We are a start-up that supplies police and industrial response teams. They need to see and hear what is happening in a building before anyone goes in. We want a radio-driven, tracked surveillance robot with a pan-tilt-zoom camera. It drives in from a van, climbs the stairs, stops where it is told and watches, by day or in the dark. The operator also listens and speaks through it.

Three teams take the first ten robots within six months, and their complaints shape the next ones. Wearing parts must therefore be changeable in a garage with hand tools. The robot will get wet, and it will be tipped over; the camera should survive a roll onto its back. Some teams will later add a manipulator arm on the fore deck.

The operators' console is already chosen and works by 2.4 GHz digital radio. If the link drops on a stair, the robot must stay where it is.

The maker is a sheet-metal and machining job shop. Two fitters do the assembly, and there is no money for large moulds or dies.

| Need | Target or limit |
|---|---|
| Volume | 40 a year |
| Length, width, height | at most 1,100 x 600 x 550 mm |
| Mass without arm | at most 55 kg, a lift for two |
| Later arm on the fore deck | 17 kg |
| Speed on the level | at least 1 m/s |
| Stairs, with arm | climb and hold at 35 degrees, 180 mm risers |
| One charge | 1 hour of driving, 4 hours of watching |
| View | all round without unwinding; 40 degrees below level to 80 above; 50 degrees a second |
| Link lost | standing still within 1.5 s, and held |
| Weather | rain, -10 to 40 °C |
| Cost | 9,000 euros a robot in parts and labour; 4,000 euros for all tools |

**Design reasoning**

**What the stair asks**

The stair sets nearly everything. I take 47 kg for the robot, and with the arm 64 kg. At 35 degrees the slope pulls with 64 x 9.81 x sin 35 = 360 N. Risers of 180 mm put the nosings 180 / sin 35 = 314 mm apart. The straight run of the track should span two of these gaps, 628 mm, so that two nosings always lie under it. A 500 mm wheelbase would be handier in corridors, but at times it would balance on a single nosing. I choose 719 mm. With wheels and cleats of 129.5 mm outer radius the robot is 978 mm long.

**Four small motors inside the track loops**

A belt pitch of 47.93 mm and 15 teeth move the track 719 mm per wheel turn, an effective radius of 114.4 mm. The stair then asks 360 x 0.1144 = 41.2 N m in all. One motor a side would have to give 20.6 N m at its wheel, and a lost chain would leave that side without drive or brake. I drive all four wheels, at 10.3 N m each.

The motor is a 52 mm planetary type, 285 rpm, 1.8 N m rated and 6.3 peak. Sprockets of 12 and 32 teeth with 97 % efficiency give 4.7 N m rated and 16.3 peak at the wheel. Stairs thus take 2.2 times the rated torque and nearly five times the heat. A thermistor in each motor limits the time; how many flights that allows must be worked out from the motor's data. Turning on the spot with the arm, at a friction of 0.8, asks 0.8 x 628 x 0.719 / 4 / 0.374 = 241 N a track, or 14 N m a wheel, also within the peak. Speed is 285 x 12/32 x 0.719 / 60 = 1.28 m/s. A spring-applied brake of 0.5 N m on each motor holds 0.5 x 12 x 32/12 = 16 N m at the wheel.

With its brake the motor is 170 mm long. Two in line with opposite wheels would need 340 mm, and the hull is 268 mm wide inside. So I set the motors inboard of the wheels along the hull and let welded boxes carry their faces out into the empty middle of each track loop. ANSI 35 chain bridges the 178 mm to the wheel. Each motor plate slides 5.5 mm either way to tension its chain, and a key reaches its clamp screws through the side plate.

**A track without a track mould**

An endless moulded track needs a mould over two metres round, which the tool budget rules out. It would also be hard to change: its 17.5 mm guide lugs would have to climb over a wheel, which takes about π x 17.5 = 55 mm of slack. My axles draw in 10 mm each, which gives 40 mm.

So the track is an open strip. A bought rubber belting with polyester plies, 2 mm thick with drive nubs, lies inside; 5 mm rubber belting is bonded outside. This needs fabric plies too, as it alone carries the pull where the inner strip's ends meet; the parts list still says plain rubber. Cleats and lugs are pressed singly in two small moulds and vulcanised on. At the lap, 24 M3 screws close the strip into stainless bars in the lugs. Moving both axles out 1.3 mm stretches the loop by 5.2 mm in 2,157, or 0.24 %. At 16 N/mm per percent and 100 mm width that is 385 N. Peak drive adds 285 N a side, so each screw carries 670 / 24 = 28 N.

At that peak the track loads a wheel with 2 x 385 + 285 = 1,055 N and the chain with 335 N. An axle held only at the hull would see 63 N m, or about 370 MPa at 12 mm, more than annealed 303 stainless bears. Held at both ends it sees 733 N x 22.7 mm = 16.6 N m, or 98 MPa. This is why there are side plates: 3 mm 5052 sheet, each with two welded stiffeners and 14 screws. Jack screws set the axle's outer end and a draw screw the inner one, all from outside.

The wheels are three milled HDPE discs, 50 mm wide together. Plastic creeps under a screw head, so the hub screws clamp aluminium sleeves, and these drive the discs. Four acetal rollers a side carry the straight runs. They are unsprung, which keeps them simple and makes the ride hard.

**Hull**

At 40 a year I choose laser-cut, folded and welded 5052. Deck, nose and tail are one 3 mm sheet. The floor is a 6 mm frame, thick enough to tap for the bottom cover's 18 screws. The packs, and two trays with driver, control board and radio, hang from two bars under the deck and come out downward, so the deck needs no hatch that rain could enter. Two 25.6 V, 9.6 Ah packs drive the motors; a separate 11.1 V, 16 Ah pack keeps radio and camera alive.

A relay cuts the drive and the brakes close when the radio is silent for 0.5 s, when the controller stalls, or when the switch at the tail is turned off.

**Turret**

A pan axis with end stops would have to swing back nearly a full turn, about 6 s at 60 degrees a second, just as someone walks round the robot. I use a capsule slip ring instead. Bearings, belt and slip ring should drag about 0.03 N m (an estimate). A NEMA 11 stepper gives 0.04 N m, which leaves little for slopes and starting, so a 60:16 belt raises it to 0.15 N m. Tilt has 48:16 and 0.12 N m.

The pan gap is sealed without rubbing: the turning ring hangs 12.5 mm down over a fixed dam, 1.75 mm clear of it, and weep holes drain the foot. Yoke and covers are printed PA12, because die-casting tools would cost more than the whole tool budget. The head's shell and back are cast A356; the back takes the camera's heat through a soft pad and shares it with the shell. The shell weighs about 0.24 kg, some 14 mm ahead of the tilt axis, so the lens bezel is aluminium too: in stainless steel it would pull the head forward by another 0.024 N m, a fifth of the tilt drive's torque.

The cage's top bars, 19 x 9.5 mm flat, have their undersides 65 mm higher than the turret. The bar is 5052, which bends cold.

**Cables, assembly and service**

Only the two antenna leads run outside, from glands in the tail up to the shelf. The rear motors' leads run along the sides of the battery bay, eight cores pass the slip ring, and the camera's two leads pass a hollow tilt trunnion.

The fitters weld and coat the hull, then bring in the motors from below, then wheels, chains, side plates and rollers. Turret and cage follow, then trays and packs, and the bottom cover. The tracks go on last, with the axles drawn in. A team can change a track in the same way, without opening the hull. The rollers then come out once their bolts are drawn. With the side plate off as well, chains and wheels follow, with spanners, hex keys and pliers.

**Check**

- Size: met. 978 mm long, 988 with the axles fully out; 509 mm over the clamp bolts; 475 mm high.
- Mass: met, 47 kg by estimate; weigh the first robot.
- Arm: torque and brakes allow for its 17 kg, and 190 mm is free between the cage rails. The deck has no fixing holes for it yet, so this is not met as built. The fore deck needs threaded fixings, shut with sealing screws until an arm comes, and a stiffening plate, both worked out for the arm's load; the power tray hangs close below. The buyer must first name the arm's foot, reach and lift.
- Speed: met, 1.28 m/s.
- Stairs: pull and holding are met, 16.3 and 16 N m against 10.3. Getting onto the first step is to be tested: a 180 mm riser stands 50 mm above the axle, so the cleats must grip its face. So is balance: as the lowest nosing leaves the straight run, the next lies only 45 mm downhill of the robot's middle, while the robot's weight, about 130 mm up, bears some 90 mm downhill, so it will rock back, by about 2 degrees: at 37 degrees the weight bears 98 mm downhill, so the rear wheels roll 98 - 45 = 53 mm past the lowest nosing and sink 129.5 - √(129.5² - 53²) = 11 mm in 314 before the robot tips forward again. That is for a weight midway between the axles. Turret and cage pull it up and aft, and 10 mm of each already makes 6 degrees: 140 x tan 41 + 10 - 45 = 87 mm past the nosing, and 34 mm in 314. The first robot's balance point must be measured before it climbs. The arm's share has still to be worked out.
- Driving: met in mild weather, 19.2 Ah / 17.2 A = 1.1 h at rated current with the brakes held open. Long stairs shorten it. Frost can take a fifth, and 15.4 / 17.2 = 0.9 h is a miss: the packs need 11 Ah each, unless a test in frost shows a lower mean current.
- Watching: met by calculation, also after the hour of driving. 16 Ah / 2.1 A = 7.6 h, with 0.7 A for the radio, 1.2 for the turret and 0.2 for relay coil and logic. A 10 Ah pack would last 4.8 h and leave 3.8 after an hour's drive, a narrow miss. With 0.1 A for a floor camera (see View) the control pack must give 5 x 2.2 = 11 Ah, and frost can take a fifth: 12 Ah would leave 9.6, 16 Ah leaves 12.8. Frost is to be tested. The pack hangs 34 mm deeper than one of 10 Ah would, and about 12 mm stay free below it.
- View: the movement is met, with endless pan, -45 to +90 degrees and 60 degrees a second. The picture is not met: the tilt axis stands 148 mm above the deck and 570 mm behind its front edge, and 148 / 570 is a slope of 15 degrees, so further down the camera sees its own deck, and at the sides the tracks. Small fixed cameras on the nose, the tail and both cage rails, switched on one at a time, must show the floor all round. Their places and angles, their sealed leads and the way of their pictures to the radio have still to be worked out. At 40 degrees down the yoke's front edge lies only 9 mm under the line of sight and the window opens 19 mm below that line, so the edge will show too, but it hides only the robot itself. The cage bars cross the view; how much they disturb is to be tested.
- Dark and sound: a white and an infrared lamp of 1 W each, a speaker and a microphone are fitted; their reach is to be tested. The radio has still to be matched to the buyer's console.
- Link lost: met by calculation on the level, with 0.5 s, then about 0.2 s of braking, plus the brakes' own delay. Down the stair braking takes 0.4 s if the cleats hook the nosings, but by a friction of 0.8 alone 64 x 1.28 / (0.8 x 628 x cos 35 - 360) = 1.6 s, a miss. Until a test proves that grip, the controller must limit the speed down stairs.
- Rain and roll-over: to be tested, once the bending of the cage bars in a fall is worked out. The antennas stand outside the cage and can break off, which ends the link; they need a guard.
- Heat: to be tested. 4 W through about 9,300 mm² of cap alone at 10 W/m²K would be 43 K above the air, which is hot on a 40 °C day. The head shell is therefore aluminium too, so that the whole ball sheds heat. About 19,000 mm² of it lies free, and with a lamp's 1 W added that makes 5 / (0.019 x 10) = 26 K, or 66 °C on such a day. The soft pad adds 4 x 0.0016 / (5 x 0.000314) = 4 K, which brings the camera to 70 °C, all that it is rated for. The cap therefore needs ribs as well. The shell is wider inside than at its mouth, so it is cast on printed patterns, without a die; it weighs about 0.15 kg more than a PA12 one. How warm motors and driver make the closed hull, and the packs in it, is another sum still to be done.
- Cost: not costed; parts, labour and tools must be added up before release. So must the fitters' hours and the delivery times, to show whether 40 a year and the first ten in six months can be had. Sheet metal, printed turret parts, bought drives, and only small tools (two rubber moulds, a wax die, cutting dies for the gaskets and a jig for the tracks) keep the cost down.

Other weak spots: the lower roller lobes clear the ground by only 37 mm, against 60 mm under the cover. Without encoders, straight running depends on the operator. The locking screw in the hollow trunnion has less than 2 mm of thread and must be tightened gently.

The model below still lacks the arm's fixings, the floor cameras, the antennas' guard, the cap's ribs and the outer belting's plies; all must be in before the first ten robots go out.

design.py (build123d, millimetres) builds the pieces and their assembly, and ends with product, the parts list, where each made piece names the folder of its shop programs. Its other words: bodies: what moves as one, the first standing still; joins: how the copies of a body hold; joints: a tree, each at 0 in the pose drawn; stops: copies that meet at the end of a range; couples: gears, screws, belts and cables; rolls: how it runs on the floor; cables: drawn only; order: each copy with the way it comes from, and how far; show: about six seconds of the product at work; along: threaded on before the wire is fixed; bends: pressed aside as the other moves; yearly: how many are made in a year; spec: the ratings, loads, sizes and flows of such a product; drives: what moves each axis; tools: tool points with their payload. Part 1 of 4:

FILE: design.py
"""Tracked surveillance robot with a pan-tilt-zoom turret. The nose points to -y, the robot's left side is +x."""

import functools
import math

from build123d import *


# ---------------------------------------------------------------- sizes

LEAD_IN = 0.5  # chamfer on bores and shaft ends
SLOT_PLAY = 0.2  # of a tab in its slot
SEAT_FIT = 0.01  # by which a bearing's seat is tight
CLEAR = {2.5: 2.9, 3: 3.4, 4: 4.5, 5: 5.5, 6: 6.6, 8: 9, 10: 11}  # clearance holes
PITCH = {2.5: 0.45, 3: 0.5, 4: 0.7, 5: 0.8, 6: 1, 8: 1.25, 10: 1.5}  # metric coarse threads
CAP_HEAD = {2.5: (4.5, 2), 3: (5.5, 2.5), 4: (7, 3), 5: (8.5, 4), 6: (10, 5)}  # ISO 4762: across, key
BUTTON_HEAD = {3: (5.7, 1.65, 2), 4: (7.6, 2.2, 2.5), 5: (9.5, 2.75, 3), 6: (10.5, 3.3, 4)}  # ISO 7380: across, high, key
SUNK_HEAD = 2.24  # ISO 10642: across, in diameters
HEXAGON = {5: (8, 3.5, 4.7), 6: (10, 4, 5.2), 8: (13, 5.3, 6.8), 10: (16, 6.4, 8.4)}  # across flats, head, nut
WASHER = {5: (5.3, 10, 1), 6: (6.4, 12, 1.6), 8: (8.4, 16, 1.6), 10: (10.5, 20, 2)}  # ISO 7089: bore, outside, thick
BEARING = {6000: (10, 15.1, 26, 8), 6001: (12, 17.1, 28, 8), 6801: (12, 14.9, 21, 5), 6804: (20, 23.8, 32, 7)}  # bore, over the inner ring, outside, wide
CLINCH = {4: (5.4, 7.9), 5: (6.4, 8.7)}  # self-clinching nuts: hole, body
STANDOFF_H = 8

# Track
WHEELBASE = 719
AXLE_Y = WHEELBASE / 2
TRACK_GAP, TRACK_W = 274, 100
TRACK_X = (TRACK_GAP + TRACK_W) / 2
TRACK_R, PLY_T, TREAD_T = 112.8, 2, 5  # inside of the belt on a wheel; its two layers of belting
TRACK_T = PLY_T + TREAD_T
CLEATS, CLEAT_H, CLEAT_W, CLEAT_L, CLEAT_END_R = 45, 9.7, 7, 98, 7
CLEAT_FOOT, CLEAT_LAND, CLEAT_BLEND = 14, 0.5, 3  # its foot spreads for the bond
LUG_H, LUG_L, LUG_FOOT, LUG_TIP = 17.5, 19, 32, 16  # guide lugs along both edges
NUB_H, NUB_FOOT, NUB_TIP, NUB_W = 5, 19, 13, 16  # drive nubs along the middle
SPLICE_ROWS, SPLICE_X, SPLICE_PAIR = (-3.5, -2.5, -1.5, -0.5, 0.5, 1.5), 32, 8  # in pitches from the foremost cleat; a pair of screws over each lug
TREAD_BUTT, PLY_BUTT, BUTT_GAP = -3.84, 1.75, 0.5  # where each layer's ends meet, in pitches; the lap lies between them
SPLICE_HOLE, SPLICE_BAR = 3.6, (16, 8, 4)  # the tapped bar in a lug's foot
PLY_L = 2 * WHEELBASE + math.pi * (2 * TRACK_R + PLY_T) - BUTT_GAP
AXLE_Z = TRACK_R + TRACK_T + CLEAT_H

# Hull; heights are taken from the axles
SHEET, BEND_R = 3, 4
HULL_W, HULL_L, HULL_H = 274, 830, 127
HULL_X, HULL_Y, HULL_Z = HULL_W / 2, HULL_L / 2, HULL_H / 2
BEVEL, BEVEL_RUN = 30, 44.5
DECK_Y, NOSE_Z = HULL_Y - BEVEL_RUN, HULL_Z - BEVEL_RUN * math.tan(math.radians(BEVEL))
DECK = AXLE_Z + HULL_Z  # above the ground
WALL_X, CEILING_Z = HULL_X - SHEET, HULL_Z - SHEET
FLOOR_T, HATCH_W, HATCH_L = 6, 217, 700
FLOOR_Y, FLOOR_Z = DECK_Y - SHEET * math.sin(math.radians(BEVEL)), FLOOR_T - HULL_Z
BOX_Y, BOX_L, BOX_X, BOX_TAB = 181, 104, 208, 32  # motor boxes: middle, length, outer face, tabs
BOX_WINDOW = (84, 100)  # in the hull wall, for the motor
FRAME_T, FRAME_BAR = 8, 19  # bolt frame on each motor box
RIB_Y = BOX_Y - BOX_L / 2
RIB_WINDOWS = ((0, 130), (-100, 52), (100, 52))  # middle and width
RIB_WINDOW_H, RIB_WINDOW_R = 76, 8
GUARD_T, GUARD_GRIP = 1.2, 4  # rubber edge guard in the outer windows
BEAM, BEAM_X, BEAM_L = 15, 100, 696  # two bars under the deck carry trays and straps
BEAM_Z = CEILING_Z - BEAM
COVER_T, COVER_X, COVER_LIP, LIP_GAP = 2, 133, 52, 0.5  # its lips lie along the bevels, as far as nose and tail
COVER_WAIST, COVER_NOTCH = 115.5, 26  # at the lower rollers' nuts
GASKET_T, GASKET_GAP, COVER_SPACER_D, GASKET_GRIP = 3, 2, 8, 0.4  # sponge rubber, free and squeezed; the spacers that the screws clamp, and by how much it grips them
COVER_SCREWS = [(side * 123, k * 113) for side in (1, -1) for k in range(-3, 4)] + [(side * 45, end * 359) for side in (1, -1) for end in (1, -1)]
SPEAKER_X, SPEAKER_PORT, GRILLE_T, GRILLE_HOLE, GRILLE_PITCH = 49, 31, 0.6, 2.2, 2.9
MIC_PORT, GLAND_X, GLAND_HOLE, COAX_D = 3.5, 60, 12.4, 5  # in the tail
PANEL_X, PANEL_ALONG = 63, 26  # charge socket and power switch on the tail's bevel
SOCKET_HOLE, SOCKET_SCREWS, SOCKET_FLANGE, SOCKET_FLANGE_T, SWITCH_HOLE = 19, 23, 30, 2, 12.4
SOCKET_BOSS, SOCKET_RISE, SOCKET_THREAD, SOCKET_PORT = 34, 16, 6, 24  # a wedge that stands the socket upright; the hole under it

# Side plates and tensioners
PLATE_X = 232  # inner face
PLATE_OUT = PLATE_X + SHEET
PLATE_END = ((260, HULL_Z, 200), (381, 53, 20), (422, 30, 6))  # corners and their radii
LOBE_FOOT = 101.5
LOBE_Z = 92.5  # the lugs pass 2.8 above it
LOBE = ((LOBE_FOOT, HULL_Z, 0), (65, LOBE_Z, 10), (46, LOBE_Z, 10))
LOBE_VALLEY = (0, 62, 35)
PLATE_SCREW_PITCH, PLATE_SCREW_Z = 43, 54
PLATE_SCREWS = [(k * PLATE_SCREW_PITCH, up * PLATE_SCREW_Z) for up in (1, -1) for k in (-1, 0, 1)] + [(-PLATE_SCREW_PITCH, 0)]  # from a motor box's middle, toward its wheel
KEY_SLOT, KEY_SLOT_PITCH = (56, 12), 28.3  # a key reaches the motors' clamp screws through these
STIFFENER_L, STIFFENER_W, STIFFENER_Z, STIFFENER_TIP = 628, 19, 33.5, (16, 11)
STIFFENER_TABS, STIFFENER_TAB = (-292, -146, 0, 146, 292), 38
BRACKET_Y, BRACKET_T, BRACKET_W, BRACKET_TAB = 298, 6, 17, 6
JACK_X, JACK_Z, JACK_L, JACK_IN = 7, 19, 60, 9  # jack screws: off the side plate, off the axle, length, depth in the axle plate
JACK_THREAD, JACK_PILOT = JACK_IN + 2, JACK_IN + 6  # depth of thread and drill
BLOCK_T, BLOCK_H, BLOCK_NOSE, BLOCK_HEEL, BLOCK_CLIP = 12.7, 82.5, 28.5, 35, 19  # axle plates
BLOCK_BOLTS = ((9.5, 31.75), (9.5, -31.75))
NUT_PLATE_T = 8
SLIDE_IN, SLIDE_OUT = 10, 5  # travel of an axle: in, to close the splice slack; 1.3 out at both ends tensions the track to 385 N
SLIDER_H, DRAW_L = 36, 35  # inner axle plates and their draw screws
GUIDE_T, GUIDE_H, GUIDE_BRIDGE, GUIDE_PLAY = 12, 56, 12, 0.4
GUIDE_NOSE = BLOCK_NOSE + SLIDE_OUT + 1 + GUIDE_BRIDGE

# Wheels and rollers
TEETH, TOOTH_GAP, TOOTH_ROOT, ROOT_R = 15, 25, 15, 106.5
DISC_T, CORE_T, DISC_FACE_R, DISC_BEVEL = 10, 30, 102.5, 30
WHEEL_W = CORE_T + 2 * DISC_T
WHEEL_X = TRACK_X - WHEEL_W / 2  # inner face
SPOKES, WINDOW_OUTER, WINDOW_INNER = 9, (73, 15.5), (45, 7)  # windows: distance and radius of both ends
RIM_SCREW_R, RIM_SINK_D, RIM_SINK = 85.5, 9.5, 3.5  # the screws end 1.5 inside the wheel
HUB_D, HUB_BORE, HUB_FLANGE, HUB_FLANGE_T, HUB_SCREW_R, HUB_SCREWS = 36, 24, 64, 3.5, 26, 3
HUB_SLEEVE, HUB_WASHER = 10, (5.3, 15, 1)  # the hub screws clamp sleeves, which drive the discs; ISO 7093
AXLE_D, AXLE_COLLAR, AXLE_SEAT_D, AXLE_END_D, HUB_TUBE_BORE = 12, 16, 11.99, 11.96, 12.2  # g6 under the bearings
AXLE_SHIM = (12.1, 18, 1)  # DIN 988; leaves 0.3 of end play
ROLLER_Y, ROLLER_Z = 57, 82.5
ROLLER_R = TRACK_R - ROLLER_Z  # the track runs straight over the rollers
ROLLER_GROOVE, ROLLER_BORE, ROLLER_FLANK = (20, 6), 22, (8, 9.5)
SPACER_D, SPACER_BORE = 14.5, 10.2
SPACER_HUB, SPACER_NOSE = 22, 1  # the lugs pass 1.8 above the hubs; only their noses touch the bearings

# Chain drives, ANSI 35
CHAIN_PITCH, CHAIN_LINKS, CHAIN_X = 9.525, 60, 220.5
CHAIN_BUSH, CHAIN_PIN, CHAIN_INSIDE, CHAIN_PLATE, CHAIN_H, CHAIN_W = 5.08, 3.6, 4.8, 1.25, 8.6, 11.8
BIG_TEETH, SMALL_TEETH, SPROCKET_T = 32, 12, 4.4
SPROCKET_HUB, SPROCKET_HUB_L, SPROCKET_SCREW = 24, 9.3, 7  # small sprocket
HUB_L = CHAIN_X + SPROCKET_T / 2 - WHEEL_X
SPROCKET_THREAD = HUB_L - WHEEL_W - HUB_FLANGE_T  # large sprocket with its boss
MOTOR_D, GEARBOX_L, MOTOR_L = 52, 53, 92
BRAKE_D, BRAKE_L, OUTLET_Z, OUTLET_R, OUTLET_PITCH = 46, 25, 115, 31, 6  # the motor's holding brake; where its three leads leave
MOTOR_SHAFT, MOTOR_SHAFT_L, MOTOR_BOSS, MOTOR_BOSS_L, MOTOR_CIRCLE = 12, 29, 32, 3, 40
KEY_Z, KEY_IN_SHAFT, KEY_IN_HUB = 19.5, 2.5, 1.8  # DIN 6885
PARALLEL_KEY_B = 4  # width
PARALLEL_KEY_H = 4  # height
PARALLEL_KEY_L = 16  # length over the round ends
PARALLEL_KEY_CHAMFER = 0.2  # chamfer of the long edges
MOTOR_SLIDE, MOTOR_CLAMPS, SHAFT_HOLE = 11, (41, KEY_SLOT_PITCH), 14  # chain adjustment
MOTOR_PLATE, MOTOR_LAND, MOTOR_PLATE_T, MOTOR_SINK = (78, 62), (70, 53), 8, 0.2  # the gasket lies round the land
MOTOR_GASKET_T, MOTOR_LAND_H = 2, 1.6  # rubber, free and squeezed
SEAL_T, SEAL_GAP = 1, 0.85  # flat rubber, free and squeezed
MOTOR_X = BOX_X - SHEET - MOTOR_PLATE_T

# Cage and antenna shelf
BAR_W, BAR_T, BAR_R = 19, 9.5, 16
CAGE_X, CAGE_H, CAGE_REAR_Y, CAGE_FOOT_Z, CAGE_TOE = 104.5, 475, 350, -26, 4
CAGE_Z = CAGE_H - BAR_T - AXLE_Z  # underside of the top
CAGE_NOSE_SCREWS, CAGE_TAIL_SCREWS, CROSS_BARS = (16, 37), (-14, 14), (133, 333)
SHELF_Z, SHELF_Y, SHELF_ARCH = 127, 484, (168, 46)
SHELF_SCREW_Z, SHELF_REACH = 108, (54, 85)  # an opening through which a hand reaches the power switch from behind
ANTENNA_X, ANTENNA_Y, ANTENNA_STUD = 74, 465, 16

# Trays and packs
TRAY_Y, TRAY, TRAY_T, TRAY_SCREW_Y = 284, (214, 124), 4, 50
PACK, PACK_Y, STRAP_W, STRAP_T, STRAP_LIP, STRAP_PLAY = (165, 115, 89), 62, 40, 2, 12, 0.4
SMALL_PACK, SMALL_PACK_AT, SMALL_STRAP_X = (68, 57, 91), (36, -28), 46
PAD_T, PAD_GAP = 3, 2.1
DRIVER, DRIVER_AT, DRIVER_HOLES = (65, 80, 21), (-56, -2), (57, 72)
RELAY, RELAY_AT, RELAY_EARS = (36, 36, 42), (2, 33), ((0, -24), (0, 24))
SWITCH_SEAT, SWITCH_L = -SHEET - SEAL_GAP, 18
FUSES, FUSES_AT, FUSES_EARS, FUSE_WAYS, FUSE_PITCH = (46, 30, 20), (58, 38), ((-28.5, 0), (28.5, 0)), 6, 7.5
BOARD, BOARD_AT, BOARD_HOLES, BOARD_T = (100, 80), (-38, 0), (92, 72), 1.6
CONTROL_PLUGS = {"pack": (32, -33), "relay": (18, -33), "driver": (5, -33), "speaker": (-8, -33), "turret": (-27, -33), "switch": (-25, 33), "microphone": (0, 33), "radio": (44, 0),
                 "brakes": (-32, -22), "left front": (-44, -21), "left rear": (-44, -7), "right front": (-44, 7), "right rear": (-44, 21)}
RADIO, RADIO_AT, RADIO_HOLES = (55, 77, 28), (56, 0), (44, 87)

# Turret; heights are taken from the deck
TURRET_Y, TILT_Z, BALL_R, SHELL = 200, 148, 59, 2.5
FOOT_D, FOOT_BORE, FOOT_H, FOOT_FALL, FOOT_FLOOR = 122, 113, 33, 1, 5
DAM_D, DAM_TOP = 115.5, 46  # the foot's wall goes on up inside the ring, as a labyrinth
WEEP_D, WEEP_SILL, WEEPS = 4, 0.2, 3  # drain the foot
FLANGE_D, FLANGE_SCREW_R, FLANGE_SCREWS, DECK_HOLE = 142, 65.5, 6, 50
RING_Z, RING_TOP, RING_FALL = FOOT_H + 0.5, 50, 1.2
RING_BORE, RING_SEAT, RING_PLAY = 119, 48.5, 0.1
POST_FLANGE, POST_FLANGE_TOP, POST_D, POST_TOP, POST_SCREW_R = 50, 12.2, 22, 40.8, 17
POST_BORE, STEM_BORE, POST_PILOT, CIRCLIP_GROOVE = 13, 5.1, 3, (19, 1.3)  # DIN 471 20
PLATFORM_D, PLATFORM_Z, PLATFORM_T, PLATFORM_HUB, PLATFORM_HUB_Z, PLATFORM_BORE = 111, 35, 7, 38, 24, 29
PLATFORM_TOP = PLATFORM_Z + PLATFORM_T
RIM_BORE, RIM_TOP, LEDGE_D, LEDGE_T = 108.2, 53, 115, 1.5  # the platform's rim centres ring and body; its ledge carries the ring
PLATFORM_SEAT = BEARING[6804][2] + 0.04  # the pan bearings are bonded in
SEAL_STEP, MOTOR_POCKET = (42.6, 1.6), (31, 4)  # under the post, for an O-ring 42 x 2; for the pan motor
BODY_Z, BODY_PLAY, BODY_SCREW_R = RING_TOP + 0.5, 0.6, 49
BODY_LEG, BODY_WEB = 9, (54, 62)  # four legs stand on the platform, and are tied to the wall above its rim
HEAD_X, CHEEK_X, SCOOP_Z, BALL_GAP = 36, 37, 61, 1.5  # the scoops lie below the ball's hollow, and drain it
CHEEK_BOSS, CHEEK_BOSS_X, COVER_Z, SEAM, SEAM_R = 28, 43, 60, 1.3, 4
SEAM_X = CHEEK_X + SHELL
CHEEK_GASKET_T, GASKET_BACK_Y, LIP_R, LIP_H = 2, 35, 55.5, 4  # sponge rubber all round the seam; the flanges that back it; lip behind a cover's lower edge
CHEEK_SEAT = BEARING[6801][2] + 0.1  # the tilt bearings are bonded in
COVER_SCREW_AT, COVER_SCREW_X = ((32, 2), (-32, 2), (32, -44), (-32, -44), (0, 32)), 45.1
TILT_RANGE, STOP_R, STOP_PIN, STOP_PLAY, STOP_DEPTH = (-45, 90), 22, (4, 10), 0.3, 3.5  # a pin in one cheek runs in a groove of the head
CAP_Y, CAP_SCREW_AT = 25, ((31, 34), (-31, 34), (31, -34), (-31, -34))  # rear cap of the head
HEAT_PAD_D, HEAT_PAD_T, HEAT_PAD_GAP = 20, 2, 1.6  # between the camera's back and the cap, free and squeezed
CAP_SCREW_Y, CAP_FILLET = CAP_Y + 2, 0.8
INSERT_HOLE, INSERT_L = 4, 4  # for an M3 brass insert
TAPPING_PILOT, TAPPING_CLEAR, TAPPING_SINK, BOSS_D = 1.7, 2.6, 5, 7
LENS_D, LENS_Y, LAMP_D, LAMP_Y, LAMP_Z, LAMP_L = 45, -51.5, 20, -32, 38.5, 10  # a white lamp above the lens, an infrared one below
WINDOW_D, WINDOW_T, BEZEL_RISE, BEZEL_OPENING = 42, 2, 2.8, 38  # the lens window in its bezel
BEZEL_D, BEZEL_L = 50, 14  # the bezel's collar inside the head
CAMERA, CAMERA_Y, CAMERA_BARREL = (50, 60, 54), 10, (40, 28)  # zoom block
CAMERA_SCREWS, MOUNT_SCREW_AT, MOUNT_Y, MOUNT_T = ((15, -10), (-15, -10), (15, 2), (-15, 2)), ((11, -38), (-11, -38)), 14, 1.5
TRUNNION_X, TRUNNION_SCREW_X, TRUNNION_SCREW_Y, TRUNNION_BORE, TRUNNION_END = 29.5, 31.7, (27.5, 29.5), 8.1, 8
TRUNNION_PLAY = 0.03  # in its bearing, for the retaining compound
SLEEVE_BORE, CAMERA_SOCKET = 7, (-15, 45.5)  # the camera's two plugs pass the sleeve one by one
STEPPER, STEPPER_L, STEPPER_HOLES, STEPPER_THREAD, STEPPER_PILOT, STEPPER_SHAFT = 28, 32, 23, 3.5, 22, (5, 20)  # NEMA 11
PAN_SET, TILT_SET = 0.8, 1.5  # how far each stepper shifts either way to tension its belt
BELT_PITCH, BELT_W, PINION_TEETH = 2, 4, 16  # GT2
BELT_LAND, BELT_BACK, BELT_TOOTH = 0.25, 0.38, ((0.68, 0), (0.48, 0.47), (0.22, 0.7))  # inside and outside the pitch line; half a tooth
PAN_TEETH, PAN_BELT, TILT_TEETH, TILT_BELT = 60, 78, 48, 112
PULLEY_FACE, PULLEY_FLANGE, PULLEY_HUB_L = 4.6, 0.8, 5
PINION_HUB, PAN_HUB, TILT_HUB = 13, 32, 16
PAN_BELT_Z, TILT_BELT_X = POST_FLANGE_TOP + PULLEY_HUB_L + PULLEY_FACE / 2, 48
TRUNNION_COLLAR = TILT_BELT_X - PULLEY_FACE / 2
TILT_MOTOR_X, TILT_BRACKET_W, TILT_JOGGLE_Z, TILT_BRACKET_SCREWS = 32, 44, -60, ((17, -32), (-17, -32))  # from the tilt axis
SLIP_RING_D, SLIP_RING_L, SLIP_RING_SCREW_Y = 12.5, 22, 22
HALL_Y, HALL_L, HALL_PITCH, TILT_SENSOR_AT = -48, 36, 0.5, (-14, 26)
TURRET_BOARD, TURRET_BOARD_Y, TURRET_BOARD_HOLES = (52, 29), 31.5, ((22, 0), (-22, 0))
TURRET_PLUGS = {"pan motor": (-16, -11), "slip ring": (-1, -10), "tilt motor": (14, -11), "head": (-14, 11), "tilt sensor": (0, 11), "pan sensor": (10, 11)}


# ---------------------------------------------------------------- helpers

UP = (Align.CENTER, Align.CENTER, Align.MIN)
DOWN = (Align.CENTER, Align.CENTER, Align.MAX)


def grid(a, b):
    """The four corners of a rectangle a by b."""
    return [(i * a / 2, j * b / 2) for i in (1, -1) for j in (1, -1)]


def ring(r, count, start=0):
    """Points evenly spaced on a circle."""
    return [(r * math.cos(math.radians(start + 360 * k / count)), r * math.sin(math.radians(start + 360 * k / count))) for k in range(count)]


def moved(points, by):
    return [(x + by[0], y + by[1]) for x, y in points]


def lifted(points, z, turn=Location()):
    return [Pos(x, y, z) * turn for x, y in points]


def outline(corners):
    """A sketch through corners (x, y) or (x, y, radius)."""
    points = [c[:2] for c in corners]
    turning = sum(a[0] * b[1] - a[1] * b[0] for a, b in zip(points, points[1:] + points[:1]))
    with BuildSketch() as shape:
        Polygon(*(points if turning > 0 else points[::-1]), align=None)
        for x, y, radius in (c for c in corners if len(c) > 2 and c[2]):
            fillet(shape.vertices().sort_by_distance((x, y, 0))[0], radius)
    return shape.sketch


def both_ends(half):
    """Corners on the +x side, followed by their mirror images."""
    return [*half, *((-x, *rest) for x, *rest in reversed(half) if x)]


def both_edges(half):
    """Corners on the +y side, followed by their mirror images."""
    return [*half, *((x, -y, *rest) for x, y, *rest in reversed(half) if y)]


def strip(path, thickness, radius):
    """The section of a bent sheet or bar that lies to the left of a path, with that inside radius."""
    ways = [(Vector(b) - Vector(a)).normalized() for a, b in zip(path, path[1:])]
    near, far = [], []
    for point, before, after in zip(path, ways[:1] + ways, ways + ways[-1:]):
        shift = Vector(-before.Y - after.Y, before.X + after.X) * (thickness / (1 + before.dot(after)))
        turn = before.cross(after).Z
        radii = (0, 0) if abs(turn) < 1e-9 else (radius + thickness, radius) if turn > 0 else (radius, radius + thickness)
        near.append((*point, radii[0]))
        far.append((point[0] + shift.X, point[1] + shift.Y, radii[1]))
    return outline(near + far[::-1])


def section(corners):
    """Half the section of a turned piece, from corners (r, z) or (r, z, chamfer)."""
    points = []
    for before, corner, after in zip(corners[-1:] + corners[:-1], corners, corners[1:] + corners[:1]):
        here = Vector(corner[:2])
        cut = [here + (Vector(other[:2]) - here).normalized() * corner[2] for other in (before, after)] if len(corner) > 2 else [here]
        points += [(p.X, p.Y) for p in cut]
    return Plane.XZ * outline(points)


class Loop:
    """A chain or belt of `count` pitches round two toothed wheels: the first at the origin, the second along +x."""

    def __init__(self, count, teeth, radii, pitch=None, span=None):
        self.count, self.teeth, self.radii, self.span = count, teeth, radii, span or count * pitch / 2
        for _ in range(30):
            self.lean = math.asin((radii[0] - radii[1]) / self.span)
            self.wraps = [teeth[0] * (0.5 + self.lean / math.pi), teeth[1] * (0.5 - self.lean / math.pi)]
            self.run = (count - sum(self.wraps)) / 2
            self.span = span or self.run * pitch / math.cos(self.lean)

    def at(self, k):
        """The place k pitches on from the loop's -x end, anticlockwise; its x points outward."""
        k = (k + self.count / 2) % self.count - self.count / 2
        along = min(max((abs(k) - self.wraps[0] / 2) / self.run, 0), 1)
        if along == 0:
            angle = 2 * math.pi * abs(k) / self.teeth[0]
        elif along < 1:
            angle = math.pi / 2 + self.lean
        else:
            angle = math.pi - 2 * math.pi * (self.count / 2 - abs(k)) / self.teeth[1]
        angle, r = math.pi + math.copysign(angle, k), self.radii[0] + along * (self.radii[1] - self.radii[0])
        return Location((along * self.span + r * math.cos(angle), r * math.sin(angle)), (0, 0, math.degrees(angle)))

    def face(self, more):
        """All that lies within the loop, grown by `more`."""
        r1, r2 = (r + more for r in self.radii)
        sin, cos = math.sin(self.lean), math.cos(self.lean)
        first, second = (r1 * sin, r1 * cos), (self.span + r2 * sin, r2 * cos)
        with BuildSketch() as shape:
            with BuildLine():
                ThreePointArc(first, (-r1, 0), (first[0], -first[1]))
                Line((first[0], -first[1]), (second[0], -second[1]))
                ThreePointArc((second[0], -second[1]), (self.span + r2, 0), second)
                Line(second, first)
            make_face()
        return shape.sketch


def chain_radius(teeth):
    return CHAIN_PITCH / 2 / math.sin(math.pi / teeth)


def belt_radius(teeth):
    return teeth * BELT_PITCH / (2 * math.pi)


TRACK_LOOP = Loop(CLEATS, (TEETH, TEETH), (TRACK_R, TRACK_R), span=WHEELBASE)
CHAIN_LOOP = Loop(CHAIN_LINKS, (BIG_TEETH, SMALL_TEETH), (chain_radius(BIG_TEETH), chain_radius(SMALL_TEETH)), CHAIN_PITCH)
PAN_LOOP = Loop(PAN_BELT, (PAN_TEETH, PINION_TEETH), (belt_radius(PAN_TEETH), belt_radius(PINION_TEETH)), BELT_PITCH)
TILT_LOOP = Loop(TILT_BELT, (TILT_TEETH, PINION_TEETH), (belt_radius(TILT_TEETH), belt_radius(PINION_TEETH)), BELT_PITCH)
MOTOR_Y, MOTOR_SCREWS = AXLE_Y - CHAIN_LOOP.span, ring(MOTOR_CIRCLE / 2, 4)
TILT_MOTOR_Z = TILT_Z - TILT_LOOP.span

# Faces of the hull, from its middle; z points out of each
NOSE_BEVEL = Pos(0, -HULL_Y, NOSE_Z) * Rot(BEVEL, 0, 0)
NOSE = Pos(0, -HULL_Y, 0) * Rot(90, 0, 0)
TAIL_BEVEL, TAIL = Rot(0, 0, 180) * NOSE_BEVEL, Rot(0, 0, 180) * NOSE
CAGE_NOSE_PLACES = [NOSE_BEVEL * Pos(side * CAGE_X, along) for side in (1, -1) for along in CAGE_NOSE_SCREWS]
CAGE_TAIL_PLACES = [TAIL * Pos(side * CAGE_X, up) for side in (1, -1) for up in CAGE_TAIL_SCREWS]
SHELF_PLACES = [TAIL * Pos(side * CAGE_X, SHELF_SCREW_Z) for side in (1, -1)]
GLAND_PLACES = [TAIL * Pos(side * GLAND_X, 0) for side in (1, -1)]
SOCKET_FOOT, SWITCH_PLACE = TAIL_BEVEL * Pos(PANEL_X, PANEL_ALONG), TAIL_BEVEL * Pos(-PANEL_X, PANEL_ALONG)
SOCKET_PLACE = SOCKET_FOOT * Rot(-BEVEL, 0, 0) * Pos(0, 0, SOCKET_RISE)
BEAM_SCREWS = [end * y for end in (-1, 1) for y in (PACK_Y, TRAY_Y - TRAY_SCREW_Y, TRAY_Y + TRAY_SCREW_Y)]

# Places on a track, from a point of its loop; z points out of the belt, x across it
OUTSIDE, INSIDE = Pos(TRACK_T, 0, 0) * Rot(0, 90, 0), Rot(0, -90, 0)
SPLICE_ACROSS = [side * SPLICE_X + half * SPLICE_PAIR / 2 for side in (1, -1) for half in (1, -1)]
LUG_SEATS = [INSIDE * Rot(0, 0, turn) * Pos(SPLICE_X, 0) for turn in (0, 180)]
CLEAT_PLACES = [TRACK_LOOP.at(k) * OUTSIDE for k in range(CLEATS)]
NUB_PLACES = [TRACK_LOOP.at(k) * INSIDE for k in range(CLEATS)]
LUG_PLACES = [TRACK_LOOP.at(k + 0.5) * seat for k in range(CLEATS) for seat in LUG_SEATS]
SPLICE_BAR_PLACES = [TRACK_LOOP.at(k) * seat for k in SPLICE_ROWS for seat in LUG_SEATS]
SPLICE_PLACES = [TRACK_LOOP.at(k) * OUTSIDE * Pos(x, 0) for k in SPLICE_ROWS for x in SPLICE_ACROSS]


# ---------------------------------------------------------------- hull

def make_deck():
    """Deck, nose and tail in one folded sheet, with wings over the motor boxes."""
    end = [(DECK_Y, -HULL_Z), (HULL_Y, -NOSE_Z), (HULL_Y, NOSE_Z), (DECK_Y, HULL_Z)]
    with BuildPart() as deck:
        extrude(Plane.YZ * strip(both_ends(end), SHEET, BEND_R), amount=HULL_X, both=True)
        with BuildSketch(Plane.XY.offset(CEILING_Z)):
            with Locations((0, BOX_Y), (0, -BOX_Y)):
                Rectangle(2 * (PLATE_X - FRAME_T), BOX_L)
        extrude(amount=SHEET)
        with BuildSketch(Plane.XY.offset(CEILING_Z)):
            with Locations((HULL_X, 0), (-HULL_X, 0)):
                Rectangle(2 * SHEET, 2 * LOBE_FOOT + SLOT_PLAY)  # the walls' lobes rise through these
            with GridLocations(2 * BOX_X - SHEET, 2 * BOX_Y, 2, 2):
                Rectangle(SHEET + SLOT_PLAY, BOX_TAB + SLOT_PLAY)
            with Locations((0, TURRET_Y)):
                Circle(DECK_HOLE / 2)
                with PolarLocations(FLANGE_SCREW_R, FLANGE_SCREWS):
                    Circle(CLINCH[4][0] / 2)
        extrude(amount=SHEET, mode=Mode.SUBTRACT)
        holes = [(CLINCH[5][0], CAGE_NOSE_PLACES + CAGE_TAIL_PLACES), (SPEAKER_PORT, [NOSE * Pos(SPEAKER_X, 0)]), (MIC_PORT, [TAIL]), (GLAND_HOLE, GLAND_PLACES),
                 (SWITCH_HOLE, [SWITCH_PLACE]), (SOCKET_PORT, [SOCKET_FOOT])]
        for d, places in holes:
            with Locations(*places):
                Hole(d / 2, SHEET + 1)
    return deck.part


def make_socket_boss():
    """Welded to the tail's bevel, so that the charger's plug goes in from above, clear of the shelf"""
    with BuildPart() as boss:
        Box(SOCKET_BOSS, SOCKET_BOSS, 2 * SOCKET_RISE, align=DOWN)
        split(bisect_by=Plane(SOCKET_PLACE.inverse() * SOCKET_FOOT), keep=Keep.TOP)
        Hole(SOCKET_HOLE / 2)
        with Locations(*grid(SOCKET_SCREWS, SOCKET_SCREWS)):
            Hole(3 / 2, SOCKET_THREAD)  # M3
            Hole((3 - PITCH[3]) / 2, SOCKET_THREAD + 1)
    return boss.part


def roller_lobes():
    return both_ends([*LOBE, LOBE_VALLEY])


def make_hull_wall():
    """Lies inside the deck's folds; its lobes carry the rollers' inner ends."""
    lean = math.radians(BEVEL)
    nose = (HULL_Y - SHEET, NOSE_Z - SHEET * math.tan(math.pi / 4 - lean / 2))
    end = [(LOBE_FOOT, CEILING_Z), (DECK_Y - SHEET * math.tan(lean / 2), CEILING_Z, BEND_R), (*nose, BEND_R), (nose[0], -nose[1], BEND_R),
           (FLOOR_Y, SHEET * math.cos(lean) - HULL_Z), (FLOOR_Y, -HULL_Z)]
    upper, lower = [LOBE_VALLEY, *LOBE[::-1]], [(y, -z, r) for y, z, r in (*LOBE, LOBE_VALLEY)]
    with BuildPart() as wall:
        with BuildSketch():
            add(outline(both_ends(upper + end + lower)))
            with Locations((BOX_Y, -HULL_Z), (-BOX_Y, -HULL_Z)):
                Rectangle(BOX_L + SLOT_PLAY, 2 * FLOOR_T, mode=Mode.SUBTRACT)  # the floor's wings pass here
            with GridLocations(2 * BOX_Y, 0, 2, 1):
                RectangleRounded(*BOX_WINDOW, 6, mode=Mode.SUBTRACT)
            with GridLocations(2 * ROLLER_Y, 2 * ROLLER_Z, 2, 2):
                Circle(CLEAR[10] / 2, mode=Mode.SUBTRACT)
        extrude(amount=SHEET)
    return wall.part


def slide_slots(bolts=BLOCK_BOLTS):
    """Middles of the slots in which both axles' bolts slide."""
    return [(end * (AXLE_Y - (SLIDE_IN - SLIDE_OUT) / 2 - y), z) for end in (1, -1) for y, z in bolts]


def make_motor_box():
    """A channel between deck and floor; the motor's plate slides inside its web to tension the chain, and is clamped from outside."""
    depth = BOX_X - HULL_X
    with BuildPart() as box:
        extrude(Plane.XY.offset(FLOOR_Z) * strip([(-depth, -BOX_L / 2), (0, -BOX_L / 2), (0, BOX_L / 2), (-depth, BOX_L / 2)], SHEET, BEND_R), amount=CEILING_Z - FLOOR_Z)
        with BuildSketch(Plane.YZ):
            with Locations((0, CEILING_Z)):
                Rectangle(BOX_TAB, 2 * SHEET)
        extrude(amount=-SHEET)
        with BuildSketch(Plane.YZ):
            SlotCenterToCenter(MOTOR_SLIDE, SHAFT_HOLE)
            with Locations(*grid(*MOTOR_CLAMPS)):
                SlotCenterToCenter(MOTOR_SLIDE, CLEAR[5])
        extrude(amount=-SHEET, mode=Mode.SUBTRACT)
    return box.part


def make_bolt_frame():
    """Takes the side plate's screws; it is open toward the wheel, for the chain."""
    with BuildPart() as frame:
        with BuildSketch():
            add(outline(both_edges([(-BOX_L / 2, HULL_Z), (BOX_L / 2, HULL_Z), (BOX_L / 2, HULL_Z - FRAME_BAR, 2), (FRAME_BAR - BOX_L / 2, HULL_Z - FRAME_BAR, 10)])))
            with Locations(*PLATE_SCREWS):
                Circle(6 / 2, mode=Mode.SUBTRACT)  # M6
        extrude(amount=FRAME_T)
    return frame.part


def make_floor_frame():
    with BuildPart() as floor:
        with BuildSketch():
            Rectangle(2 * WALL_X, 2 * FLOOR_Y)
            with GridLocations(0, 2 * BOX_Y, 1, 2):
                Rectangle(2 * (PLATE_X - FRAME_T), BOX_L)
            RectangleRounded(HATCH_W, HATCH_L, 6, mode=Mode.SUBTRACT)
            with Locations(*COVER_SCREWS):
                Circle(4 / 2, mode=Mode.SUBTRACT)  # M4
        extrude(amount=FLOOR_T)
    return floor.part


def make_rib():
    """A bulkhead on each side of the battery bay; the harness passes its outer windows."""
    with BuildPart() as rib:
        with BuildSketch():
            add(outline(both_ends([(WALL_X, FLOOR_Z), (WALL_X, CEILING_Z)])))
            with Locations((BEAM_X, CEILING_Z), (-BEAM_X, CEILING_Z)):
                Rectangle(BEAM + SLOT_PLAY, 2 * BEAM, mode=Mode.SUBTRACT)
            for x, width in RIB_WINDOWS:
                with Locations((x, 0)):
                    RectangleRounded(width, RIB_WINDOW_H, RIB_WINDOW_R, mode=Mode.SUBTRACT)
        extrude(amount=SHEET)
    return rib.part


def make_edge_guard():
    """U-section rubber, laid round a rib's outer window"""
    def window(more):
        with BuildSketch() as shape:
            RectangleRounded(RIB_WINDOWS[1][1] + 2 * more, RIB_WINDOW_H + 2 * more, RIB_WINDOW_R + more)
        return shape.sketch

    with BuildPart() as guard:
        extrude(window(GUARD_GRIP), amount=SHEET / 2 + GUARD_T, both=True)
        extrude(window(GUARD_GRIP + 1), amount=SHEET / 2, both=True, mode=Mode.SUBTRACT)
        extrude(window(0), amount=SHEET / 2, both=True)
        extrude(window(-GUARD_T), amount=SHEET, both=True, mode=Mode.SUBTRACT)
    return guard.part


def make_deck_beam():
    with BuildPart() as beam:
        Box(BEAM, BEAM_L, BEAM, align=UP)
        with Locations(*[(0, y, BEAM) for y in BEAM_SCREWS]):
            Hole(5 / 2)  # M5
    return beam.part


COVER_Y = DECK_Y - (GASKET_GAP * math.cos(math.radians(BEVEL)) - LIP_GAP) / math.sin(math.radians(BEVEL))  # where its lips begin


def cover_notches():
    with BuildSketch() as notches:
        with Locations(*grid(2 * COVER_X, 2 * ROLLER_Y)):
            RectangleRounded(2 * (COVER_X - COVER_WAIST), COVER_NOTCH, 4)
    return notches.sketch


def make_bottom_cover():
    """Its lips cover the hull's lower bevels, as skids; the notches let it lift straight off past the roller bolts."""
    lean = math.radians(BEVEL)
    end = [(COVER_Y + COVER_LIP * math.cos(lean), COVER_LIP * math.sin(lean)), (COVER_Y, 0)]
    with BuildPart() as cover:
        extrude(Plane.YZ * strip(both_ends(end), COVER_T, BEND_R), amount=COVER_X, both=True)
        extrude(cover_notches(), amount=-COVER_T, mode=Mode.SUBTRACT)
        with Locations(*COVER_SCREWS):
            Hole(CLEAR[4] / 2)
    return cover.part


def make_cover_gasket():
    with BuildPart() as gasket:
        with BuildSketch():
            RectangleRounded(2 * COVER_X, 2 * COVER_Y - 3, 3)
            add(cover_notches(), mode=Mode.SUBTRACT)
            RectangleRounded(HATCH_W, HATCH_L, 6, mode=Mode.SUBTRACT)
            with Locations(*COVER_SCREWS):
                Circle((COVER_SPACER_D - GASKET_GRIP) / 2, mode=Mode.SUBTRACT)
        extrude(amount=GASKET_T)
    return gasket.part


def make_cover_spacer():
    return tube(CLEAR[4], COVER_SPACER_D, 0, GASKET_GAP)


# ---------------------------------------------------------------- side plates and tensioners

def make_side_plate():
    with BuildPart() as plate:
        with BuildSketch():
            add(outline(both_edges([*PLATE_END[::-1], *roller_lobes(), *((-y, z, r) for y, z, r in PLATE_END)])))
            with GridLocations(2 * ROLLER_Y, 2 * ROLLER_Z, 2, 2):
                Circle(CLEAR[10] / 2, mode=Mode.SUBTRACT)
            with Locations(*[(end * (BOX_Y + y), z) for end in (1, -1) for y, z in PLATE_SCREWS]):
                Circle(CLEAR[6] / 2, mode=Mode.SUBTRACT)
            with GridLocations(2 * BOX_Y, KEY_SLOT_PITCH, 2, 2):
                SlotOverall(*KEY_SLOT, mode=Mode.SUBTRACT)
            with Locations(*[(y, up * STIFFENER_Z) for y in STIFFENER_TABS for up in (1, -1)]):
                Rectangle(STIFFENER_TAB + SLOT_PLAY, SHEET + SLOT_PLAY, mode=Mode.SUBTRACT)
            with Locations(*slide_slots()):
                SlotCenterToCenter(SLIDE_IN + SLIDE_OUT, CLEAR[8], mode=Mode.SUBTRACT)
            with Locations(*slide_slots([(0, 0)])):
                SlotOverall(SLIDE_IN + SLIDE_OUT + AXLE_D, AXLE_D + 0.3, mode=Mode.SUBTRACT)  # its ends stop the axle
        extrude(amount=SHEET)
    return plate.part


def make_stiffener():
    run, tip = STIFFENER_TIP
    with BuildPart() as stiffener:
        with BuildSketch():
            add(outline(both_edges([(0, STIFFENER_L / 2), (tip, STIFFENER_L / 2, 4), (STIFFENER_W, STIFFENER_L / 2 - run, 10)])))
            with Locations(*[(0, y) for y in STIFFENER_TABS]):
                Rectangle(2 * SHEET, STIFFENER_TAB)
            with Locations((BRACKET_W / 2, BRACKET_Y), (BRACKET_W / 2, -BRACKET_Y)):
                Rectangle(BRACKET_TAB + SLOT_PLAY, BRACKET_T + SLOT_PLAY, mode=Mode.SUBTRACT)
        extrude(amount=SHEET / 2, both=True)
    return stiffener.part


def make_jack_bracket():
    with BuildPart() as bracket:
        with BuildSketch():
            with Locations((BRACKET_W / 2, 0)):
                Rectangle(BRACKET_W, 2 * STIFFENER_Z - SHEET)
                Rectangle(BRACKET_TAB, 2 * STIFFENER_Z + SHEET)
            with Locations((JACK_X, JACK_Z), (JACK_X, -JACK_Z)):
                Circle(CLEAR[6] / 2, mode=Mode.SUBTRACT)
        extrude(amount=BRACKET_T / 2, both=True)
    return bracket.part


def make_axle_plate():
    """Holds the axle by a set screw from its nose; the jack screws stand in its heel."""
    with BuildPart() as block:
        extrude(outline(both_edges([(BLOCK_HEEL, BLOCK_H / 2, 3), (BLOCK_CLIP - BLOCK_NOSE, BLOCK_H / 2, 2), (-BLOCK_NOSE, BLOCK_H / 2 - BLOCK_CLIP, 2)])), amount=BLOCK_T)
        with Locations(*BLOCK_BOLTS):
            Hole(CLEAR[8] / 2)
        with Locations(Rot(180, 0, 0)):
            CounterSinkHole(AXLE_D / 2, AXLE_D / 2 + LEAD_IN, counter_sink_angle=90)
        with Locations(Pos(-BLOCK_NOSE, 0, BLOCK_T / 2) * Rot(0, -90, 0)):
            Cylinder(6 / 2, BLOCK_NOSE, align=DOWN, mode=Mode.SUBTRACT)  # M6
        with Locations(*[Pos(BLOCK_HEEL, up * JACK_Z, JACK_X) * Rot(0, 90, 0) for up in (1, -1)]):
            Cylinder(6 / 2, JACK_THREAD, align=DOWN, mode=Mode.SUBTRACT)  # M6
            Cylinder(5 / 2, JACK_PILOT, align=DOWN, mode=Mode.SUBTRACT)
    return block.part


def make_inner_axle_plate():
    """Slides in its guide; the draw screw enters one end, the axle's set screw the other"""
    with BuildPart() as block:
        with BuildSketch():
            RectangleRounded(2 * BLOCK_NOSE, SLIDER_H, 3)
        extrude(amount=BLOCK_T)
        with Locations((0, 0, BLOCK_T)):
            CounterSinkHole(AXLE_D / 2, AXLE_D / 2 + LEAD_IN, counter_sink_angle=90)
        with Locations((0, 0, BLOCK_T / 2)):
            Cylinder(6 / 2, 2 * BLOCK_NOSE, rotation=(0, 90, 0), mode=Mode.SUBTRACT)  # M6
    return block.part


def make_axle_guide():
    """A fork on the outside of the hull wall. Its draw screw, turned from the nose or tail, keeps the axle square as the jack screws move the outer end"""
    end, jaw = BLOCK_NOSE + SLIDE_IN, (SLIDER_H + GUIDE_PLAY) / 2
    with BuildPart() as guide:
        extrude(outline(both_edges([(-GUIDE_NOSE, GUIDE_H / 2, 6), (end, GUIDE_H / 2, 3), (end, jaw, 3), (GUIDE_BRIDGE - GUIDE_NOSE, jaw, 3)])), amount=GUIDE_T)
        with Locations(Pos(-GUIDE_NOSE, 0, BLOCK_T / 2) * Rot(0, -90, 0)):
            Hole(CLEAR[6] / 2, GUIDE_BRIDGE + 1)
    return guide.part


def make_nut_plate():
    """Behind the side plate and within the chain; it rides on the axle and takes the two clamp bolts"""
    with BuildPart() as plate:
        with BuildSketch():
            add(outline(both_edges([(18, 40.5, 8), (-2, 40.5, 8), (-14, 8, 8)])))
            Circle(AXLE_D / 2 + 0.25, mode=Mode.SUBTRACT)
            with Locations(*BLOCK_BOLTS):
                Circle(8 / 2, mode=Mode.SUBTRACT)  # M8
        extrude(amount=NUT_PLATE_T)
    return plate.part


# ---------------------------------------------------------------- wheels, rollers and tracks

AXLE_START = HULL_X + 1


def axle_section():
    start, collar, end = AXLE_START - WHEEL_X, HULL_X + BLOCK_T - WHEEL_X, PLATE_OUT + BLOCK_T + 0.5 - WHEEL_X
    seat, free, wide = AXLE_SEAT_D / 2, AXLE_END_D / 2, BEARING[6001][3]
    return [(0, start), (free, start, LEAD_IN), (free, collar), (AXLE_COLLAR / 2, collar, 0.3), (AXLE_COLLAR / 2, 0, 0.3), (seat, 0), (seat, wide), (free, wide + 1),
            (free, HUB_L - wide - 1), (seat, HUB_L - wide), (seat, HUB_L), (free, HUB_L + 1), (free, end, LEAD_IN), (0, end)]


def make_axle():
    """A dead axle that slides through both bearings; z = 0 is the shoulder of the inner one."""
    with BuildPart() as axle:
        revolve(section(axle_section()))
    return axle.part


def sleeve(d, bore, length):
    with BuildPart() as part:
        revolve(section([(bore / 2, 0, 0.3), (d / 2, 0, 0.3), (d / 2, length, 0.3), (bore / 2, length, 0.3)]))
    return part.part


def make_axle_spacer():
    bore, outside, thick = AXLE_SHIM
    return tube(bore, outside, 0, thick)


def make_hub_tube():
    return sleeve(AXLE_COLLAR, HUB_TUBE_BORE, HUB_L - 2 * BEARING[6001][3])  # between the inner rings


def make_hub_sleeve():
    return tube(HUB_WASHER[0], HUB_SLEEVE, 0, WHEEL_W)


def make_hub_washer():
    bore, outside, thick = HUB_WASHER
    return tube(bore, outside, 0, thick)


def make_wheel_hub():
    """Two 6001 bearings; its flange lies between the discs and the sprocket"""
    seat, wide = BEARING[6001][2] - SEAT_FIT, BEARING[6001][3]
    flange = WHEEL_W + HUB_FLANGE_T
    with BuildPart() as hub:
        revolve(section([(seat / 2, 0, LEAD_IN), (HUB_D / 2 - 0.05, 0, LEAD_IN), (HUB_D / 2 - 0.05, WHEEL_W), (HUB_FLANGE / 2, WHEEL_W, 0.3), (HUB_FLANGE / 2, flange, 0.3), (HUB_D / 2 - 0.05, flange),
                         (HUB_D / 2 - 0.05, HUB_L, LEAD_IN), (seat / 2, HUB_L, LEAD_IN), (seat / 2, HUB_L - wide), (HUB_BORE / 2, HUB_L - wide), (HUB_BORE / 2, wide), (seat / 2, wide)]))
        with PolarLocations(HUB_SCREW_R, HUB_SCREWS):
            Hole(CLEAR[5] / 2)
    return hub.part


def wheel_openings(screw_d):
    """The teardrop windows, the hub's bore and the holes for rim screws and hub sleeves of a wheel disc."""
    (far, big), (near, small) = WINDOW_OUTER, WINDOW_INNER
    window = Pos(far, 0) * Rot(0, 0, 180) * Loop(2, (1, 1), (big, small), span=far - near).face(0)
    with BuildSketch() as openings:
        Circle(HUB_D / 2)
        with PolarLocations(0, SPOKES, 180 / SPOKES):
            add(window)
        with PolarLocations(RIM_SCREW_R, SPOKES):
            Circle(screw_d / 2)
        with PolarLocations(HUB_SCREW_R, HUB_SCREWS):
            Circle(HUB_SLEEVE / 2)
    return openings.sketch


def make_wheel_core():
    """The toothed middle disc: the belt lies on its teeth, the nubs in its gaps."""
    with BuildPart() as core:
        with BuildSketch():
            Circle(TRACK_R)
            with PolarLocations(0, TEETH):
                add(outline(both_edges([(TRACK_R + 1, TOOTH_GAP / 2 + 1), (ROOT_R, TOOTH_ROOT / 2, 5.5)])), mode=Mode.SUBTRACT)
        extrude(amount=CORE_T)
        extrude(wheel_openings(CLEAR[5]), amount=CORE_T, mode=Mode.SUBTRACT)
    return core.part


def side_disc(screw_d):
    """Its bevelled rim runs between the track's lugs."""
    land = DISC_T - (ROOT_R - DISC_FACE_R) * math.tan(math.radians(DISC_BEVEL))
    with BuildPart() as disc:
        revolve(section([(0, 0), (ROOT_R, 0), (ROOT_R, land), (DISC_FACE_R, DISC_T), (0, DISC_T)]))
        extrude(wheel_openings(screw_d), amount=DISC_T, mode=Mode.SUBTRACT)
    return disc.part


def make_outer_disc():
    return side_disc(5)  # M5


def make_inner_disc():
    with BuildPart() as disc:
        add(side_disc(CLEAR[5]))
        with BuildSketch(Plane.XY.offset(DISC_T)):
            with PolarLocations(RIM_SCREW_R, SPOKES):
                Circle(RIM_SINK_D / 2)
        extrude(amount=-RIM_SINK, mode=Mode.SUBTRACT)
    return disc.part


def make_roller():
    """Two 6000 bearings; the groove clears the track's nubs, the flanks its lugs."""
    seat, wide = BEARING[6000][2] - 9 * SEAT_FIT, BEARING[6000][3]  # acetal grows 0.07 more than steel in 30 degrees
    (groove, deep), (flank, drop), face = ROLLER_GROOVE, ROLLER_FLANK, WHEEL_W / 2
    half = [(ROLLER_R - deep, groove / 2), (ROLLER_R, groove / 2), (ROLLER_R, face - flank), (ROLLER_R - drop, face), (seat / 2, face, LEAD_IN), (seat / 2, face - wide), (ROLLER_BORE / 2, face - wide)]
    with BuildPart() as roller:
        revolve(section(both_edges(half)))
    return roller.part


def make_roller_tube():
    return sleeve(SPACER_D, SPACER_BORE, WHEEL_W - 2 * BEARING[6000][3])  # between the inner rings

def roller_spacer(length):
    """A hub that stands on its lobe at z = 0, with its nose on a bearing's inner ring."""
    with BuildPart() as spacer:
        revolve(section([(SPACER_BORE / 2, 0, 0.3), (SPACER_HUB / 2, 0, 0.3), (SPACER_HUB / 2, length - SPACER_NOSE, LEAD_IN), (SPACER_D / 2, length - SPACER_NOSE), (SPACER_D / 2, length, 0.3), (SPACER_BORE / 2, length, 0.3)]))
    return spacer.part


def make_inner_roller_spacer():
    return roller_spacer(WHEEL_X - HULL_X)


def make_outer_roller_spacer():
    return roller_spacer(PLATE_X - WHEEL_X - WHEEL_W)


def belt_layer(inside, thickness, butt):
    """An open strip, laid round the front wheel at the origin and the rear wheel along +x."""
    with BuildPart() as layer:
        extrude(TRACK_LOOP.face(inside + thickness), amount=TRACK_W / 2, both=True)
        extrude(TRACK_LOOP.face(inside), amount=TRACK_W / 2, both=True, mode=Mode.SUBTRACT)
        with Locations(TRACK_LOOP.at(butt)):
            Box(3 * TRACK_T, BUTT_GAP, 2 * TRACK_W, mode=Mode.SUBTRACT)
        with Locations(*SPLICE_PLACES):
            Hole(SPLICE_HOLE / 2, TRACK_T + 1)
    return layer.part


def make_track_ply():
    """The belt's inner layer, which the wheels drive. It is three times as stiff as the outer one, so the belt bends about R114.4, where its pitch is the same on the wheels and between them"""
    nub = outline(both_ends([(NUB_FOOT / 2, -PLY_T / 2), (NUB_FOOT / 2, 0), (NUB_TIP / 2, NUB_H)]))
    with BuildPart() as ply:
        add(belt_layer(0, PLY_T, PLY_BUTT))
        with BuildSketch(*[place * Plane.YZ.location for place in NUB_PLACES]):
            add(nub)
        extrude(amount=NUB_W / 2, both=True)
    return ply.part


def make_track():
    """The belt's outer layer, bonded to the ply round a drum but for the lap, where each runs on alone and the splice screws clamp the two."""
    return belt_layer(PLY_T, TREAD_T, TREAD_BUTT)


def make_track_cleat():
    """Cleats and lugs are moulded singly, and vulcanised onto the belt in a jig."""
    flank = [(CLEAT_FOOT / 2, 0), (CLEAT_FOOT / 2, CLEAT_LAND), (CLEAT_W / 2, CLEAT_BLEND, CLEAT_BLEND), (CLEAT_W / 2, CLEAT_H, 1.5)]
    with BuildPart() as cleat:
        extrude(Plane.YZ * outline(both_ends(flank)), amount=CLEAT_L / 2, both=True)
        extrude(Plane.XZ * outline(both_ends([(CLEAT_L / 2, 0), (CLEAT_L / 2, CLEAT_H + 0.5, CLEAT_END_R)])), amount=CLEAT_FOOT, both=True, mode=Mode.INTERSECT)
    return cleat.part


def make_track_lug():
    """Its slope guides the wheels. The pocket in its foot cores it out, and holds a splice bar at the lap"""
    edge, (long, wide, thick) = TRACK_W / 2 - SPLICE_X, SPLICE_BAR
    with BuildPart() as lug:
        extrude(Plane.XZ * outline([(edge, 0), (edge, LUG_H), (edge - LUG_TIP, LUG_H), (edge - LUG_FOOT, 0)]), amount=LUG_L / 2, both=True)
        with BuildSketch():
            SlotOverall(long, wide)
        extrude(amount=thick, mode=Mode.SUBTRACT)
    return lug.part


def make_splice_bar():
    """The nut of two splice screws"""
    long, wide, thick = SPLICE_BAR
    with BuildPart() as bar:
        with BuildSketch():
            SlotOverall(long, wide)
            with GridLocations(SPLICE_PAIR, 0, 2, 1):
                Circle(3 / 2, mode=Mode.SUBTRACT)  # M3
        extrude(amount=thick)
    return bar.part


# ---------------------------------------------------------------- track drives

def make_motor_plate():
    """Takes the gearbox's boss and screws. Its land is clamped to the motor box, and covers the slots there at every setting"""
    with BuildPart() as plate:
        with BuildSketch():
            RectangleRounded(*MOTOR_PLATE, 7)
        extrude(amount=MOTOR_PLATE_T - MOTOR_LAND_H)
        with BuildSketch():
            RectangleRounded(*MOTOR_LAND, 3)
        extrude(amount=MOTOR_PLATE_T)
        with Locations(Rot(180, 0, 0)):
            CounterBoreHole(SHAFT_HOLE / 2, MOTOR_BOSS / 2 + 0.05, MOTOR_BOSS_L + 0.2)
        with Locations(*lifted(MOTOR_SCREWS, MOTOR_PLATE_T)):
            CounterSinkHole(CLEAR[5] / 2, SUNK_HEAD * 5 / 2 + MOTOR_SINK, counter_sink_angle=90)
        with Locations(*grid(*MOTOR_CLAMPS)):
            Hole(5 / 2)  # M5
    return plate.part


def make_motor_gasket():
    """A frame round the motor plate's land"""
    with BuildPart() as gasket:
        with BuildSketch():
            RectangleRounded(*MOTOR_PLATE, 7)
            RectangleRounded(*MOTOR_LAND, 3, mode=Mode.SUBTRACT)
        extrude(amount=MOTOR_GASKET_T)
    return gasket.part


def make_gear_motor():
    """52 mm planetary gear motor with a spring-applied brake on its back; its face lies on z = 0"""
    r, end = MOTOR_D / 2, -GEARBOX_L - MOTOR_L
    with BuildPart() as motor:
        revolve(section([(0, -10), (MOTOR_SHAFT / 2 + 0.1, -10), (MOTOR_SHAFT / 2 + 0.1, MOTOR_BOSS_L), (MOTOR_BOSS / 2, MOTOR_BOSS_L, 0.3), (MOTOR_BOSS / 2, 0), (r, 0, 0.5), (r, 1 - GEARBOX_L), (r - 1, 1 - GEARBOX_L),
                         (r - 1, -GEARBOX_L), (r + 1, -GEARBOX_L, 0.5), (r + 1, end + 12), (r, end + 12), (r, end, 2), (BRAKE_D / 2, end), (BRAKE_D / 2, end - BRAKE_L, 2), (0, end - BRAKE_L)]))
        with Locations(*MOTOR_SCREWS):
            Cylinder(5 / 2, 10, align=DOWN, mode=Mode.SUBTRACT)  # M5
        with Locations((-r, 0, -OUTLET_Z)):
            Box(2 * (OUTLET_R - r), 3 * OUTLET_PITCH, 10)  # terminals of motor, brake and thermistor
    return motor.part


def make_parallel_key_key():
    with BuildPart() as key:
        with BuildSketch():
            SlotOverall(PARALLEL_KEY_L, PARALLEL_KEY_B)
        extrude(amount=PARALLEL_KEY_H)
        chamfer(key.faces().sort_by(Axis.Z)[0].edges() + key.faces().sort_by(Axis.Z)[-1].edges(), PARALLEL_KEY_CHAMFER)
    return key.part


KEYWAY = Pos(MOTOR_SHAFT / 2 - KEY_IN_SHAFT, 0, KEY_Z) * Rot(0, 90, 0)


def make_motor_shaft():
    with BuildPart() as shaft:
        revolve(section([(0, -9.9), (MOTOR_SHAFT / 2, -9.9), (MOTOR_SHAFT / 2, MOTOR_SHAFT_L, LEAD_IN), (0, MOTOR_SHAFT_L)]))
        with BuildSketch(KEYWAY):
            SlotOverall(PARALLEL_KEY_L, PARALLEL_KEY_B)
        extrude(amount=KEY_IN_SHAFT, mode=Mode.SUBTRACT)
    return shaft.part


def sprocket_plate(teeth):
    """The toothed plate of a sprocket, centred on z = 0; a gap points along +x."""
    pitch_r, seat = chain_radius(teeth), 0.51 * CHAIN_BUSH
    tip, flank = pitch_r + 0.27 * CHAIN_PITCH, math.radians(32 + 110 / teeth)
    start = (pitch_r - seat * math.sin(flank - math.pi / teeth), seat * math.cos(flank - math.pi / teeth))
    end = (start[0] + CHAIN_PITCH * math.cos(flank - math.pi / teeth), start[1] + CHAIN_PITCH * math.sin(flank - math.pi / teeth) * 0.6)
    with BuildSketch(mode=Mode.PRIVATE) as gap:
        with BuildLine():
            ThreePointArc(start, (pitch_r - seat, 0), (start[0], -start[1]))
            Polyline((start[0], -start[1]), (end[0], -end[1]), end, start)
        make_face()
    with BuildPart() as plate:
        with BuildSketch():
            Circle(tip)
            with PolarLocations(0, teeth):
                add(gap.sketch, mode=Mode.SUBTRACT)
        extrude(amount=SPROCKET_T / 2, both=True)
    return plate.part


def make_wheel_sprocket():
    with BuildPart() as sprocket:
        add(sprocket_plate(BIG_TEETH))
        with Locations((0, 0, SPROCKET_T / 2)):
            Cylinder(HUB_FLANGE / 2, SPROCKET_THREAD, align=DOWN)
        Hole(HUB_D / 2)
        with PolarLocations(HUB_SCREW_R, HUB_SCREWS):
            Hole(5 / 2)  # M5
    return sprocket.part
